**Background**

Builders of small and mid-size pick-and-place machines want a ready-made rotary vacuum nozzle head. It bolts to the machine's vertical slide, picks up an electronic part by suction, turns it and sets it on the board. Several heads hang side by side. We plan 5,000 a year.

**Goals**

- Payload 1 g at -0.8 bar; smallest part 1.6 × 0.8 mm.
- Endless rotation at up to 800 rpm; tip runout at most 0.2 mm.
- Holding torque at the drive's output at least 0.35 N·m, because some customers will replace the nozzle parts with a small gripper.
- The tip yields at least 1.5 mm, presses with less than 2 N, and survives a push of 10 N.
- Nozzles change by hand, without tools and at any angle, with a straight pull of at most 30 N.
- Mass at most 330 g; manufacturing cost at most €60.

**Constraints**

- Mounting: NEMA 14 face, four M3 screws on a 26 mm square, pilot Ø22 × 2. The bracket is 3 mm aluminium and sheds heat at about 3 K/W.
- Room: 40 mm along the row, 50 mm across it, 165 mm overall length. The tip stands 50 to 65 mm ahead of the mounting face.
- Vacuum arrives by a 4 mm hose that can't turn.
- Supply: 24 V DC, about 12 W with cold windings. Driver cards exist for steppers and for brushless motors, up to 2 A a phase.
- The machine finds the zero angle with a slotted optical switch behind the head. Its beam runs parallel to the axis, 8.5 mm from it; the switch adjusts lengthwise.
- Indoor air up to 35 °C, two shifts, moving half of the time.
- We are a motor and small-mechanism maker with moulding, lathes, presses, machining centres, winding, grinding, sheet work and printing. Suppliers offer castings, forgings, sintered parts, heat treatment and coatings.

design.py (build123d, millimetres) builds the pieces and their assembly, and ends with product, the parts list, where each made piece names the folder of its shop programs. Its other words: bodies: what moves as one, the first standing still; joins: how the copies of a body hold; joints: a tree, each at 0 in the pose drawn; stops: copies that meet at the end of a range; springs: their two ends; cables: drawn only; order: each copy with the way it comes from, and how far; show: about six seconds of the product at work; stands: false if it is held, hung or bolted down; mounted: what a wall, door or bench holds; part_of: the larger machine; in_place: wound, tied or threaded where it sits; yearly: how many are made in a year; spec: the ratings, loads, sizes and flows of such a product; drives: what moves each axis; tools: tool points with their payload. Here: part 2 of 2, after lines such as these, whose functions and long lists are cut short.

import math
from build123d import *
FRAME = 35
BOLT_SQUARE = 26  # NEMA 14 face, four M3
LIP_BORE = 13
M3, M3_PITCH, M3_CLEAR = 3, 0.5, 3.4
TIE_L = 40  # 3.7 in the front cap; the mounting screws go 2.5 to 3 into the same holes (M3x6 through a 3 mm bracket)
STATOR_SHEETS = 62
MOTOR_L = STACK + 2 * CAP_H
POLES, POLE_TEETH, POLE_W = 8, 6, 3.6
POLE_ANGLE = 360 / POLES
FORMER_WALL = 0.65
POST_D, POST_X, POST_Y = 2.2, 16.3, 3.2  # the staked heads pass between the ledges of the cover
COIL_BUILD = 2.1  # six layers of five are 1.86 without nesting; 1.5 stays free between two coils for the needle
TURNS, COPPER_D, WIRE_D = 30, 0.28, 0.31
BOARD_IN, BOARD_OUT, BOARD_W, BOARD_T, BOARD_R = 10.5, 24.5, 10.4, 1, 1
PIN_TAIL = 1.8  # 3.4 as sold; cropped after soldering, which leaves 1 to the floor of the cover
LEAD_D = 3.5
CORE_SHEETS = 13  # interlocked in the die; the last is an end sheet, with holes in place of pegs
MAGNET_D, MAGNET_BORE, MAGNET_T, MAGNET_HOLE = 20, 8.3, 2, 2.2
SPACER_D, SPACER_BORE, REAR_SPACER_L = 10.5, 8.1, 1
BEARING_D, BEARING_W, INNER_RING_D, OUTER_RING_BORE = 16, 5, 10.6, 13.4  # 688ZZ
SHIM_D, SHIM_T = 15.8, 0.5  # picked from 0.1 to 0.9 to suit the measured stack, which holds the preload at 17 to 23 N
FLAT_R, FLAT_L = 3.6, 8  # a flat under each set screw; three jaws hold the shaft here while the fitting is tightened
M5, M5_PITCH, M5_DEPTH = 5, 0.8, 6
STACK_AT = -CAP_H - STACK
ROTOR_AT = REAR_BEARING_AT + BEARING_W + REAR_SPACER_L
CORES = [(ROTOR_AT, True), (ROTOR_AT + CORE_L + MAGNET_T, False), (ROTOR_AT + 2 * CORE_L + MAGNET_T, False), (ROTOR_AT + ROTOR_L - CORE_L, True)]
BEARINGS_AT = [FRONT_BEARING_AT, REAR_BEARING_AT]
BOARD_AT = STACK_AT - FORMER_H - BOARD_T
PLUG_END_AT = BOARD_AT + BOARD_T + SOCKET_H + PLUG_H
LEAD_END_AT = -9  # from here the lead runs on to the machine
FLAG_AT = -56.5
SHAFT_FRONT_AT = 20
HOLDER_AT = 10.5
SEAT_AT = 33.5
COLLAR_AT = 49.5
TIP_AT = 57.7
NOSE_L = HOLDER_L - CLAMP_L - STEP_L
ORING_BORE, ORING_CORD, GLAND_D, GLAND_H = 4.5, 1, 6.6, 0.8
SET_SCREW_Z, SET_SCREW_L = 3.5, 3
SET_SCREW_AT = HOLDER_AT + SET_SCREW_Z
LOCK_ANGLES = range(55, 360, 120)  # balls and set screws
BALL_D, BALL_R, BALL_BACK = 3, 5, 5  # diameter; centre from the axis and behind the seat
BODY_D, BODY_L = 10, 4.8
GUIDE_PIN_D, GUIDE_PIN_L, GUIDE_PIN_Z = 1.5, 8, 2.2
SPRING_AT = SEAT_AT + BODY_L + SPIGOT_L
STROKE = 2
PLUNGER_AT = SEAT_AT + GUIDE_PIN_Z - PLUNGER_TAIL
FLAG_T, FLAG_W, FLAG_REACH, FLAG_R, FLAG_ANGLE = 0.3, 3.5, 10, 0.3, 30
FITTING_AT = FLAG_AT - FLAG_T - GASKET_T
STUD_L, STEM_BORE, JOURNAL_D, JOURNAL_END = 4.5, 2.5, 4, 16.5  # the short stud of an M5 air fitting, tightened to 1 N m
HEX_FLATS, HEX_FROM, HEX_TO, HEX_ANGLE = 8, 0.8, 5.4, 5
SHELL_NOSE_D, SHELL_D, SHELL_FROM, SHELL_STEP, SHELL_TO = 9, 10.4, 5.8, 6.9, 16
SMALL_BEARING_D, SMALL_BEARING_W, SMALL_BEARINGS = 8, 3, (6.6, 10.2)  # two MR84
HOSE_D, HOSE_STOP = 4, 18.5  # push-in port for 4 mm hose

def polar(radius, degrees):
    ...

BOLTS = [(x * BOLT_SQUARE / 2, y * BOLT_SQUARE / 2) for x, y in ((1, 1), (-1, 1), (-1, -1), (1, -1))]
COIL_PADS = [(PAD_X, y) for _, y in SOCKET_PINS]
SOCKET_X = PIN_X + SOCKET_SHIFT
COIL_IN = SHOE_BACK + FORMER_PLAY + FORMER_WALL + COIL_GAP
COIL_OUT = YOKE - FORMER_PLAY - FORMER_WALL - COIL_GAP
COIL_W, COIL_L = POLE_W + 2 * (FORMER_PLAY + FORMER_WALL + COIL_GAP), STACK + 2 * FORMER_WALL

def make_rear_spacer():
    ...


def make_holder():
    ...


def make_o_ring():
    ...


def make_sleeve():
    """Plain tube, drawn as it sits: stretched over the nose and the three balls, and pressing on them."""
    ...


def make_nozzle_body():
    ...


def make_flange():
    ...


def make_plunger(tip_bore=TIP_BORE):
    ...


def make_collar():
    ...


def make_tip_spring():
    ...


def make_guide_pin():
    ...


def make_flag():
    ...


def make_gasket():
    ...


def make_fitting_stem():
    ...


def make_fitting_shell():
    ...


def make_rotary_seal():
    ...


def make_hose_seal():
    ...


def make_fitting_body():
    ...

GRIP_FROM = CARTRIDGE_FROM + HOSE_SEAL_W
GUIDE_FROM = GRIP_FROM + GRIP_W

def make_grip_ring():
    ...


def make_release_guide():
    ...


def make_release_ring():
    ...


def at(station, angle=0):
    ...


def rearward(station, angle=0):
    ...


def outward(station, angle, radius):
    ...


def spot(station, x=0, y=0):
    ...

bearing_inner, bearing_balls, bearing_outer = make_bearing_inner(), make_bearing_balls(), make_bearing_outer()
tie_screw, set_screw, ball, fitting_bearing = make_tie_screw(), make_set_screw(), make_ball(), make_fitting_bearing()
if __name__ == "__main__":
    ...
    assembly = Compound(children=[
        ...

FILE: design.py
        at(ROTOR_AT - REAR_SPACER_L) * make_rear_spacer(),  # Rear spacer-1
        *[at(station) * bearing_inner for station in BEARINGS_AT],  # Bearing inner ring
        *[at(station + BEARING_W / 2) * bearing_balls for station in BEARINGS_AT],  # Bearing balls
        at(HOLDER_AT) * make_holder(),  # Holder-1
        at(SHAFT_FRONT_AT + GLAND_H / 2) * make_o_ring(),  # Shaft seal-1
        *[outward(SET_SCREW_AT, angle, FLAT_R + SET_SCREW_L) * set_screw for angle in LOCK_ANGLES],  # Set screw
        *[outward(SEAT_AT - BALL_BACK, angle, BALL_R) * ball for angle in LOCK_ANGLES],  # Ball
        at(SEAT_AT - NOSE_L) * make_sleeve(),  # Sleeve-1
        at(SEAT_AT) * make_nozzle_body(),  # Nozzle body-1
        at(SEAT_AT + BODY_L) * make_flange(),  # Nozzle flange-1
        outward(SEAT_AT + GUIDE_PIN_Z, 90, -GUIDE_PIN_L / 2) * make_guide_pin(),  # Guide pin-1
        at(SPRING_AT) * make_tip_spring(),  # Tip spring-1
        at(PLUNGER_AT) * make_plunger(),  # Plunger-1
        at(COLLAR_AT) * make_collar(),  # Plunger collar-1
        rearward(FLAG_AT, FLAG_ANGLE) * make_flag(),  # Homing flag-1
        at(FITTING_AT) * make_gasket(),  # Gasket-1
        rearward(FITTING_AT, HEX_ANGLE) * make_fitting_stem(),  # Fitting stem-1
        rearward(FITTING_AT) * make_fitting_shell(),  # Fitting shell-1
        *[rearward(FITTING_AT - z) * fitting_bearing for z in SMALL_BEARINGS],  # Fitting bearing
        at(FITTING_AT - SHELL_TO) * make_rotary_seal(),  # Rotary seal-1
        rearward(FITTING_AT) * make_fitting_body(),  # Fitting body-1
        at(FITTING_AT - GRIP_FROM) * make_hose_seal(),  # Hose seal-1
        rearward(FITTING_AT - GRIP_FROM) * make_grip_ring(),  # Grip ring-1
        rearward(FITTING_AT - GUIDE_FROM) * make_release_guide(),  # Release guide-1
        rearward(FITTING_AT) * make_release_ring(),  # Release ring-1
    ])


# ---------------------------------------------------------------- Product

def copies(piece, count):
    return [f"{piece}-{k + 1}" for k in range(count)]


def made(folder, material, finish, **more):
    return {"folder": folder, "material": material, "finish": finish, **more}


def bought(name, material, finish, grams, **more):
    return {"bought": name, "material": material, "finish": finish, "grams": grams, **more}


def put(names, way, travel, **more):
    return {"put": [names] if isinstance(names, str) else names, "from": way, "travel": travel, **more}


def out_at(angle):
    return [0, *[round(v, 4) for v in polar(1, angle)]]


FRONT, REAR, UP = [1, 0, 0], [-1, 0, 0], [0, 0, 1]
FITTING = "high-speed rotary push-in fitting KXH04-M5, two bearings, 4 mm hose, vacuum to 10 bar, 1500 rpm, 60 C"
BEARING = "deep groove ball bearing 688ZZ, 8 x 16 x 5"
GREEN = "#1f9a35 plastic"
STATOR_STACK = copies("Stator lamination", STATOR_SHEETS)
PEGGED, END_SHEETS = copies("Rotor lamination", len(CORES) * (CORE_SHEETS - 1)), copies("Rotor end lamination", len(CORES))
PACKS = [[*PEGGED[k * (CORE_SHEETS - 1):(k + 1) * (CORE_SHEETS - 1)], end] for k, end in enumerate(END_SHEETS)]
ROTOR_STACK = [name for pack in PACKS for name in pack]
COILS, BALLS, SET_SCREWS = copies("Coil", POLES), copies("Ball", len(LOCK_ANGLES)), copies("Set screw", len(LOCK_ANGLES))
SWIVEL = ["Fitting shell-1", *copies("Fitting bearing", 2), "Rotary seal-1", "Fitting body-1", "Hose seal-1", "Grip ring-1", "Release guide-1", "Release ring-1"]


def through(*points):
    return [["frame", list(place), list(way)] for place, way in points]


def on_circle(station, radius, angle):
    """A point above the rear coil ends, and the direction round the axis there."""
    return spot(station, *polar(radius, angle)), out_at(angle + 90)


COIL_END_AT = STACK_AT - FORMER_WALL - COIL_BUILD
OVER_BOARD_AT = BOARD_AT - 0.8
RUN_A, RUN_B = (COIL_END_AT - 0.7, COIL_IN + 0.2), (COIL_END_AT - 1.3, COIL_IN + 0.6)  # station and radius of each phase's crossovers
LANES = [(1.8, 13.8), (0.6, 13), (-0.6, 13), (-1.8, 13.8)]  # each coil end's way between the pegs, and where it turns aside


def wire(*points):
    return {"d": WIRE_D, "finish": "copper", "through": through(*points)}


def off_coil(run, pole):
    """Where a wire leaves a coil, and where it has risen to its run."""
    return [(spot(COIL_END_AT, *polar(run[1], pole + 3)), REAR), on_circle(*run, pole + 12)]


def onto_coil(run, pole):
    return [on_circle(*run, pole - 12), (spot(COIL_END_AT, *polar(run[1], pole - 3)), FRONT)]


def crossover(run, pole):
    return wire(*off_coil(run, pole), on_circle(*run, pole + POLE_ANGLE), *onto_coil(run, pole + 2 * POLE_ANGLE))


def off_pad(k):
    """A coil end rises from its pad and runs inward over the back of the board, between the two pegs, before it turns aside."""
    x, y = COIL_PADS[k]
    lane, turn = LANES[k]
    return [(spot(BOARD_AT, x, y), REAR), (spot(OVER_BOARD_AT, x - 1.2, (y + lane) / 2), [0, -1, (lane - y) / 1.5]), (spot(OVER_BOARD_AT, POST_X, lane), out_at(180)),
            (spot(OVER_BOARD_AT, turn, lane + math.copysign(2, y)), out_at(math.copysign(100, y)))]


def backward(points):
    return [(place, [-v for v in way]) for place, way in reversed(points)]


def over_board(angle):
    return on_circle(OVER_BOARD_AT, RUN_B[1], angle)


def beside_board(x):
    """The coil under the board is left at its flank, and the wire rises past the board's edge."""
    return [(spot(STACK_AT, x, COIL_W / 2 + COIL_BUILD), [-1, 0, 1]), (spot(COIL_END_AT, x - 0.4, BOARD_W / 2 + 0.5), REAR)]


product = {
    "name": "Rotary vacuum nozzle head for pick-and-place, 35 mm hollow-shaft stepper",
    "yearly": 5000,
    "pieces": {
        "Front cap": made("front_cap", "aluminium A380", "#23272e paint", inside="aluminium"),
        "Rear cap": made("rear_cap", "aluminium A380", "#23272e paint", inside="aluminium"),
        "Stator lamination": made("stator_lamination", "electrical steel M400-50A", "#2b2f38 paint"),
        "Front former": made("front_former", "PA6", "white plastic"),
        "Rear former": made("rear_former", "PA6", "white plastic", set=True),
        "Coil": bought(f"enamelled copper winding wire {COPPER_D} mm, class B, {TURNS} turns, varnish dipped", "copper", "copper", 1.35),
        "Terminal board": made("terminal_board", "FR4", "green"),
        "Socket": bought(f"JST B4B-PH-K socket, 4 ways, 2 A, tails cropped to {PIN_TAIL}", "nylon", "white plastic", 0.3),
        "Plug": bought("motor lead with moulded PH plug, 4 x 24 AWG, 2 A", "nylon", "black plastic", 0.6),
        "Outlet cover": made("outlet_cover", "PA6-GF30", "#23272e plastic"),
        # The tie screw has the head of ISO 7380, but is longer than that standard's table: it comes from a screw maker's long series.
        "Tie screw": bought(f"motor tie screw M3x{TIE_L}, button head, hexagon socket", "steel", "zinc steel", 2.0,
                            threads=[{"male": True, "d": M3, "pitch": M3_PITCH, "from": [0, 0, 0], "to": [0, 0, -TIE_L]}]),
        "Label": made("label", "PET", "white plastic"),
        "Bearing outer ring": bought(BEARING, "bearing steel", "steel", 2.1),
        "Bearing balls": bought(BEARING, "bearing steel", "steel", 0.6),
        "Bearing inner ring": bought(BEARING, "bearing steel", "steel", 1.3),
        "Shim": bought(f"bearing shim ring {LIP_BORE} x {SHIM_D} x {SHIM_T}, steel, from a set of 0.1 to 0.9", "steel", "steel", 0.25),
        "Wave washer": bought("wave spring washer for a 16 mm bearing seat, 15.6 x 12.8 x 0.2, 20 N", "spring steel", "bright steel", 0.1, flexible=True),
        "Shaft": made("shaft", "stainless steel 303", "stainless steel",
                      threads=[{"male": False, "d": M5, "pitch": M5_PITCH, "from": [0, 0, 0], "to": [0, 0, M5_DEPTH]}]),
        "Rotor lamination": made("rotor_lamination", "electrical steel M400-50A", "steel"),
        "Rotor end lamination": made("rotor_end_lamination", "electrical steel M400-50A", "steel"),
        "Magnet": bought(f"ring magnet {MAGNET_D} x {MAGNET_BORE} x {MAGNET_T} with two pin holes, axial grain, supplied unmagnetised, neodymium N35SH, 150 C", "neodymium magnet", "nickel", 3.8),
        "Rotor resin": bought("epoxy potting resin", "epoxy resin", "#2fae8f plastic", 1.0),
        "Front spacer": made("front_spacer", "PA6-GF30", "black plastic"),
        "Rear spacer": made("rear_spacer", "PA6-GF30", "white plastic"),
        "Holder": made("holder", "free-cutting steel 11SMnPb30", "blackened steel"),
        "Shaft seal": {"bought": f"ORING {ORING_BORE}x{ORING_CORD}", "material": "rubber NBR"},
        "Set screw": {"bought": f"ISO4026 M3x{SET_SCREW_L}", "finish": "blackened steel"},  # set with removable thread locker
        "Ball": {"bought": f"BALL {BALL_D}"},
        "Sleeve": bought("clear silicone tube, bore 10, wall 0.6, cut to length", "silicone", "clear", 0.2),
        "Nozzle body": made("nozzle_body", "stainless steel 303", "stainless steel"),
        "Nozzle flange": made("nozzle_flange", "PA6", GREEN),
        "Guide pin": bought(f"hardened dowel pin {GUIDE_PIN_D} m6 x {GUIDE_PIN_L}, stainless steel, ISO 8734", "stainless steel 420", "stainless steel", 0.11),
        "Tip spring": made("tip_spring", "stainless steel 304", "stainless steel"),
        "Plunger": made("plunger", "stainless steel 420", "blackened steel"),
        "Plunger collar": made("plunger_collar", "PA6", GREEN),
        "Homing flag": made("homing_flag", "stainless spring steel 301", "stainless steel"),
        "Gasket": bought("M5 fitting gasket, nitrile-faced steel", "steel", "steel", 0.1),
        "Fitting stem": bought(FITTING, "brass", "nickel", 3.3, threads=[{"male": True, "d": M5, "pitch": M5_PITCH, "from": [0, 0, 0], "to": [0, 0, -STUD_L]}]),
        "Fitting shell": bought(FITTING, "brass", "nickel", 3.3),
        "Fitting bearing": bought(FITTING, "bearing steel", "steel", 0.6),
        "Rotary seal": bought(FITTING, "rubber NBR", "black rubber", 0.05),
        "Fitting body": bought(FITTING, "PBT", "#d6d7cc plastic", 1.5),
        "Hose seal": bought(FITTING, "rubber NBR", "black rubber", 0.07),
        "Grip ring": bought(FITTING, "stainless steel 304", "stainless steel", 0.1),
        "Release guide": bought(FITTING, "brass", "nickel", 0.7),
        "Release ring": bought(FITTING, "acetal (POM)", "#1450dc plastic", 0.25),
    },
    "bodies": {
        "frame": ["Front cap-1"],
        "spindle": ["Shaft-1", *ROTOR_STACK, *copies("Magnet", 2), "Rotor resin-1", "Front spacer-1", "Rear spacer-1",
                    *copies("Bearing inner ring", 2), *copies("Bearing balls", 2), "Holder-1", "Shaft seal-1", *SET_SCREWS,
                    *BALLS, "Sleeve-1", "Nozzle body-1", "Nozzle flange-1", "Guide pin-1", "Tip spring-1", "Homing flag-1", "Gasket-1", "Fitting stem-1"],
        "tip": ["Plunger-1", "Plunger collar-1"],
        "swivel": SWIVEL,
    },
    "joins": [
        *[[a, b, "press"] for pack in (STATOR_STACK, *PACKS) for a, b in zip(pack, pack[1:])],
        *[[name, former, "linked"] for name in COILS for former in ("Front former-1", "Rear former-1")],
        ["Rear former-1", "Terminal board-1", "stake"],
        ["Socket-1", "Terminal board-1", "solder"],
        ["Plug-1", "Socket-1", "press"],  # pulls out by hand; only its contacts grip
        ["Label-1", STATOR_STACK[STATOR_SHEETS // 2], "glue"],  # it sticks to every sheet under it
        *[[name, "Shaft-1", "press"] for name in ROTOR_STACK + copies("Bearing inner ring", 2)],
        *[["Magnet-1", sheet, "glue"] for sheet in (PACKS[0][0], PACKS[1][0])],
        *[["Magnet-2", sheet, "glue"] for sheet in (PACKS[2][-1], PACKS[3][-1])],
        *[["Rotor resin-1", name, "glue"] for name in copies("Magnet", 2)],
        ["Sleeve-1", "Holder-1", "press"],  # stretched on by a tenth
        *[["Nozzle body-1", name, "snap"] for name in BALLS],  # a ball detent with the sleeve as its spring
        ["Nozzle flange-1", "Nozzle body-1", "overmould"],
        ["Plunger collar-1", "Plunger-1", "overmould"],
        ["Guide pin-1", "Nozzle body-1", "press"],
        ["Fitting stem-1", "Shaft-1", "glue"],  # thread sealant: locks the stud, and shuts the air's way under the flag
        ["Release guide-1", "Fitting body-1", "press"],
    ],
    "joints": [
        {"name": "rotate", "type": "hinge", "on": "frame", "moves": "spindle", "at": spot(-MOTOR_L / 2), "axis": FRONT},
        {"name": "tip", "type": "slide", "on": "spindle", "moves": "tip", "at": spot(SPRING_AT), "axis": REAR, "range": [0, STROKE]},
        # The hose holds the swivel still while the stem turns in it.
        {"name": "swivel", "type": "hinge", "on": "spindle", "moves": "swivel", "at": spot(FITTING_AT - SMALL_BEARINGS[1]), "axis": FRONT},
    ],
    "stops": [{"joint": "tip", "at": end, "between": ["Plunger-1", "Guide pin-1"]} for end in (0, STROKE)],
    "springs": [{"copy": "Tip spring-1", "from": ["spindle", spot(SPRING_AT)], "to": ["tip", spot(COLLAR_AT)]}],
    "drives": [{"joint": "rotate", "by": [STATOR_STACK[STATOR_SHEETS // 2], ROTOR_STACK[2 * CORE_SHEETS]], "rated": 0.42, "peak": 0.42, "speed": 4800}],
    # At -80 kPa this tip holds 0.023 N: the full gram up to 3.8 m/s2 sideways and 50 rad/s2, 0.2 gram at 30 m/s2. Faster work with heavy parts takes a wider nozzle.
    "tools": [{"on": "Plunger-1", "at": spot(TIP_AT), "payload_kg": 0.001}],
    # Supply: the machine's two-phase chopper driver, 12 to 24 V DC, 1.5 A a phase; the machine's stop circuit cuts that driver.
    # Heat: full current gives 12 W cold and 16 W hot. The varnished coils reach the iron through 1.2 K/W, and the stack the air through 3.4 K/W if the
    # front cap is on a metal bracket of 3 K/W, as it must be: the winding settles at 98 C in air of 25 C, and reaches the 130 C of class B only in air of 50 C.
    # With a nozzle the driver also halves the current at rest; moving half of the time in air of 35 C, the winding stays near 80 C and the stack near 67 C; whether the fitting stays under its 60 C is to be tested.
    # With a gripper it keeps 1.5 A at rest: the winding then reaches 108 C and the stack 89 C, which is too hot for this fitting.
    # Motor: driver > lead (4 x 24 AWG) > plug > socket J1 > board > coil ends. J1.2 and J1.3 feed phase A (poles at 0, 90, 180, 270),
    # J1.1 and J1.4 phase B (45, 135, 225, 315). No brake, encoder or fan; the flag's light barrier and the vacuum valve are the machine's.
    "cables": [
        {"d": LEAD_D, "finish": "black rubber", "through": through((spot(PLUG_END_AT, SOCKET_X), FRONT), (spot((PLUG_END_AT + LEAD_END_AT) / 2, SOCKET_X - 0.6, -0.6), FRONT),
                                                                   (spot(LEAD_END_AT, SOCKET_X + 1.5), [1, 0.35, 0]))},
        wire(*off_pad(1), *backward(beside_board(COIL_IN + 0.3))),
        wire(*beside_board(COIL_OUT - 0.5), on_circle(*RUN_A, 35), on_circle(*RUN_A, 55), *onto_coil(RUN_A, 90)),
        *[crossover(RUN_A, pole) for pole in (90, 180)],
        wire(*off_coil(RUN_A, 270), on_circle(*RUN_A, 315), on_circle(OVER_BOARD_AT, LANES[2][1], 333), *backward(off_pad(2))),
        wire(*off_pad(0), over_board(24), *onto_coil(RUN_B, 45)),
        *[crossover(RUN_B, pole) for pole in (45, 135, 225)],
        wire(*off_coil(RUN_B, 315), over_board(336), *backward(off_pad(3))),
    ],
    "order": [
        {"group": "board", "steps": [{"put": ["Terminal board-1"]}, put("Socket-1", FRONT, 5)]},  # soldered, then its tails are cropped
        {"group": "stator", "steps": [
            {"put": STATOR_STACK[:1]},
            *[put(name, FRONT, 2) for name in STATOR_STACK[1:]],
            put("Front former-1", FRONT, 20),
            put("Rear former-1", REAR, 20),
            {"put": COILS, "in_place": "wound"},  # then dipped in varnish and baked; the bore is honed, and the corners are ground on a mandrel in it
            put("@board", REAR, 9),
        ]},
        *[{"group": f"core {k + 1}", "steps": [{"put": pack[:1]}, *[put(name, REAR if north else FRONT, 2) for name in pack[1:]]]}
          for k, (pack, (_, north)) in enumerate(zip(PACKS, CORES))],
        {"group": "rotor", "steps": [
            {"put": ["Shaft-1"]},
            *[put(name, FRONT, 60) for name in ("@core 1", "Magnet-1", "@core 2", "@core 3", "Magnet-2", "@core 4")],  # over the fixture's two pins
            {"put": ["Rotor resin-1"], "in_place": "poured"},  # in a PTFE sleeve; then teeth, resin and lead-in are ground, the rotor running on its journals
            put("Front spacer-1", FRONT, 30),
            put("Rear spacer-1", REAR, 22),
            put(["Bearing inner ring-1", "Bearing balls-1", "Bearing outer ring-1"], FRONT, 28),
            put(["Bearing inner ring-2", "Bearing balls-2", "Bearing outer ring-2"], REAR, 22),
        ]},
        {"group": "holder", "steps": [
            {"put": ["Holder-1"]},
            put("Shaft seal-1", REAR, 14),
            *[put(name, out_at(angle), 5) for name, angle in zip(BALLS, LOCK_ANGLES)],
            put("Sleeve-1", FRONT, 14),
        ]},
        # Collar and flange are moulded in place, not pushed on
        {"group": "tip", "steps": [{"put": ["Plunger-1"]}, put("Plunger collar-1", FRONT, 10), put("Tip spring-1", REAR, 18)]},
        {"group": "nozzle", "steps": [{"put": ["Nozzle body-1"]}, put("Nozzle flange-1", FRONT, 8), put("@tip", FRONT, 14), put("Guide pin-1", UP, 12)]},
        {"put": ["Front cap-1"]},
        put("Shim-1", REAR, 10),
        put("Wave washer-1", REAR, 10),
        put("@rotor", REAR, 32),  # not yet magnetic, and held upright by a mandrel in its bore
        put("@stator", REAR, 58),
        put("Outlet cover-1", REAR, 14),
        put("Rear cap-1", REAR, 24),
        put(copies("Tie screw", len(BOLTS)), REAR, 45),  # the closed motor is then magnetised between two opposed pulse coils
        put("Homing flag-1", REAR, 5),
        put("Gasket-1", REAR, 5),
        put(["Fitting stem-1", *SWIVEL], REAR, 8),
        put("@holder", FRONT, 12),
        *[put(name, out_at(angle), 5) for name, angle in zip(SET_SCREWS, LOCK_ANGLES)],
        put("@nozzle", FRONT, 12, aside={name: [0.5 * v for v in out_at(angle)] for name, angle in zip(BALLS, LOCK_ANGLES)}),
        put("Plug-1", FRONT, 45),
        put("Label-1", UP, 5),
    ],
    "show": [
        {"move": {"tip": STROKE}, "seconds": 0.5},
        {"move": {"tip": 0}, "seconds": 0.4},
        {"move": {"rotate": 90, "swivel": -90}, "seconds": 1},
        {"move": {"tip": STROKE}, "seconds": 0.5},
        {"move": {"tip": 0}, "seconds": 0.4},
        {"move": {"rotate": 360, "swivel": -360}, "seconds": 2.2},
        {"move": {"tip": STROKE}, "seconds": 0.5},
        {"move": {"tip": 0}, "seconds": 0.5},
    ],
    "stands": False,
    "mounted": ["Front cap-1"],
    "part_of": "pick-and-place machine",
    "spec": {
        "grams": 295,
        "size": [148, None, FRAME],
        "mates": [["Front cap-1", f"holes {BOLT_SQUARE}"]],
        "volts": 24,
        "watts": 12,
        "flows": [{"of": "air", "bar": -0.8, "in": spot(TIP_AT - 0.5), "out": spot(FITTING_AT - HOSE_STOP + 0.5), "bore": 0.5}],
        "loads": [{"on": "Plunger-1", "newtons": 10, "way": REAR, "at": spot(TIP_AT)}],
    },
}
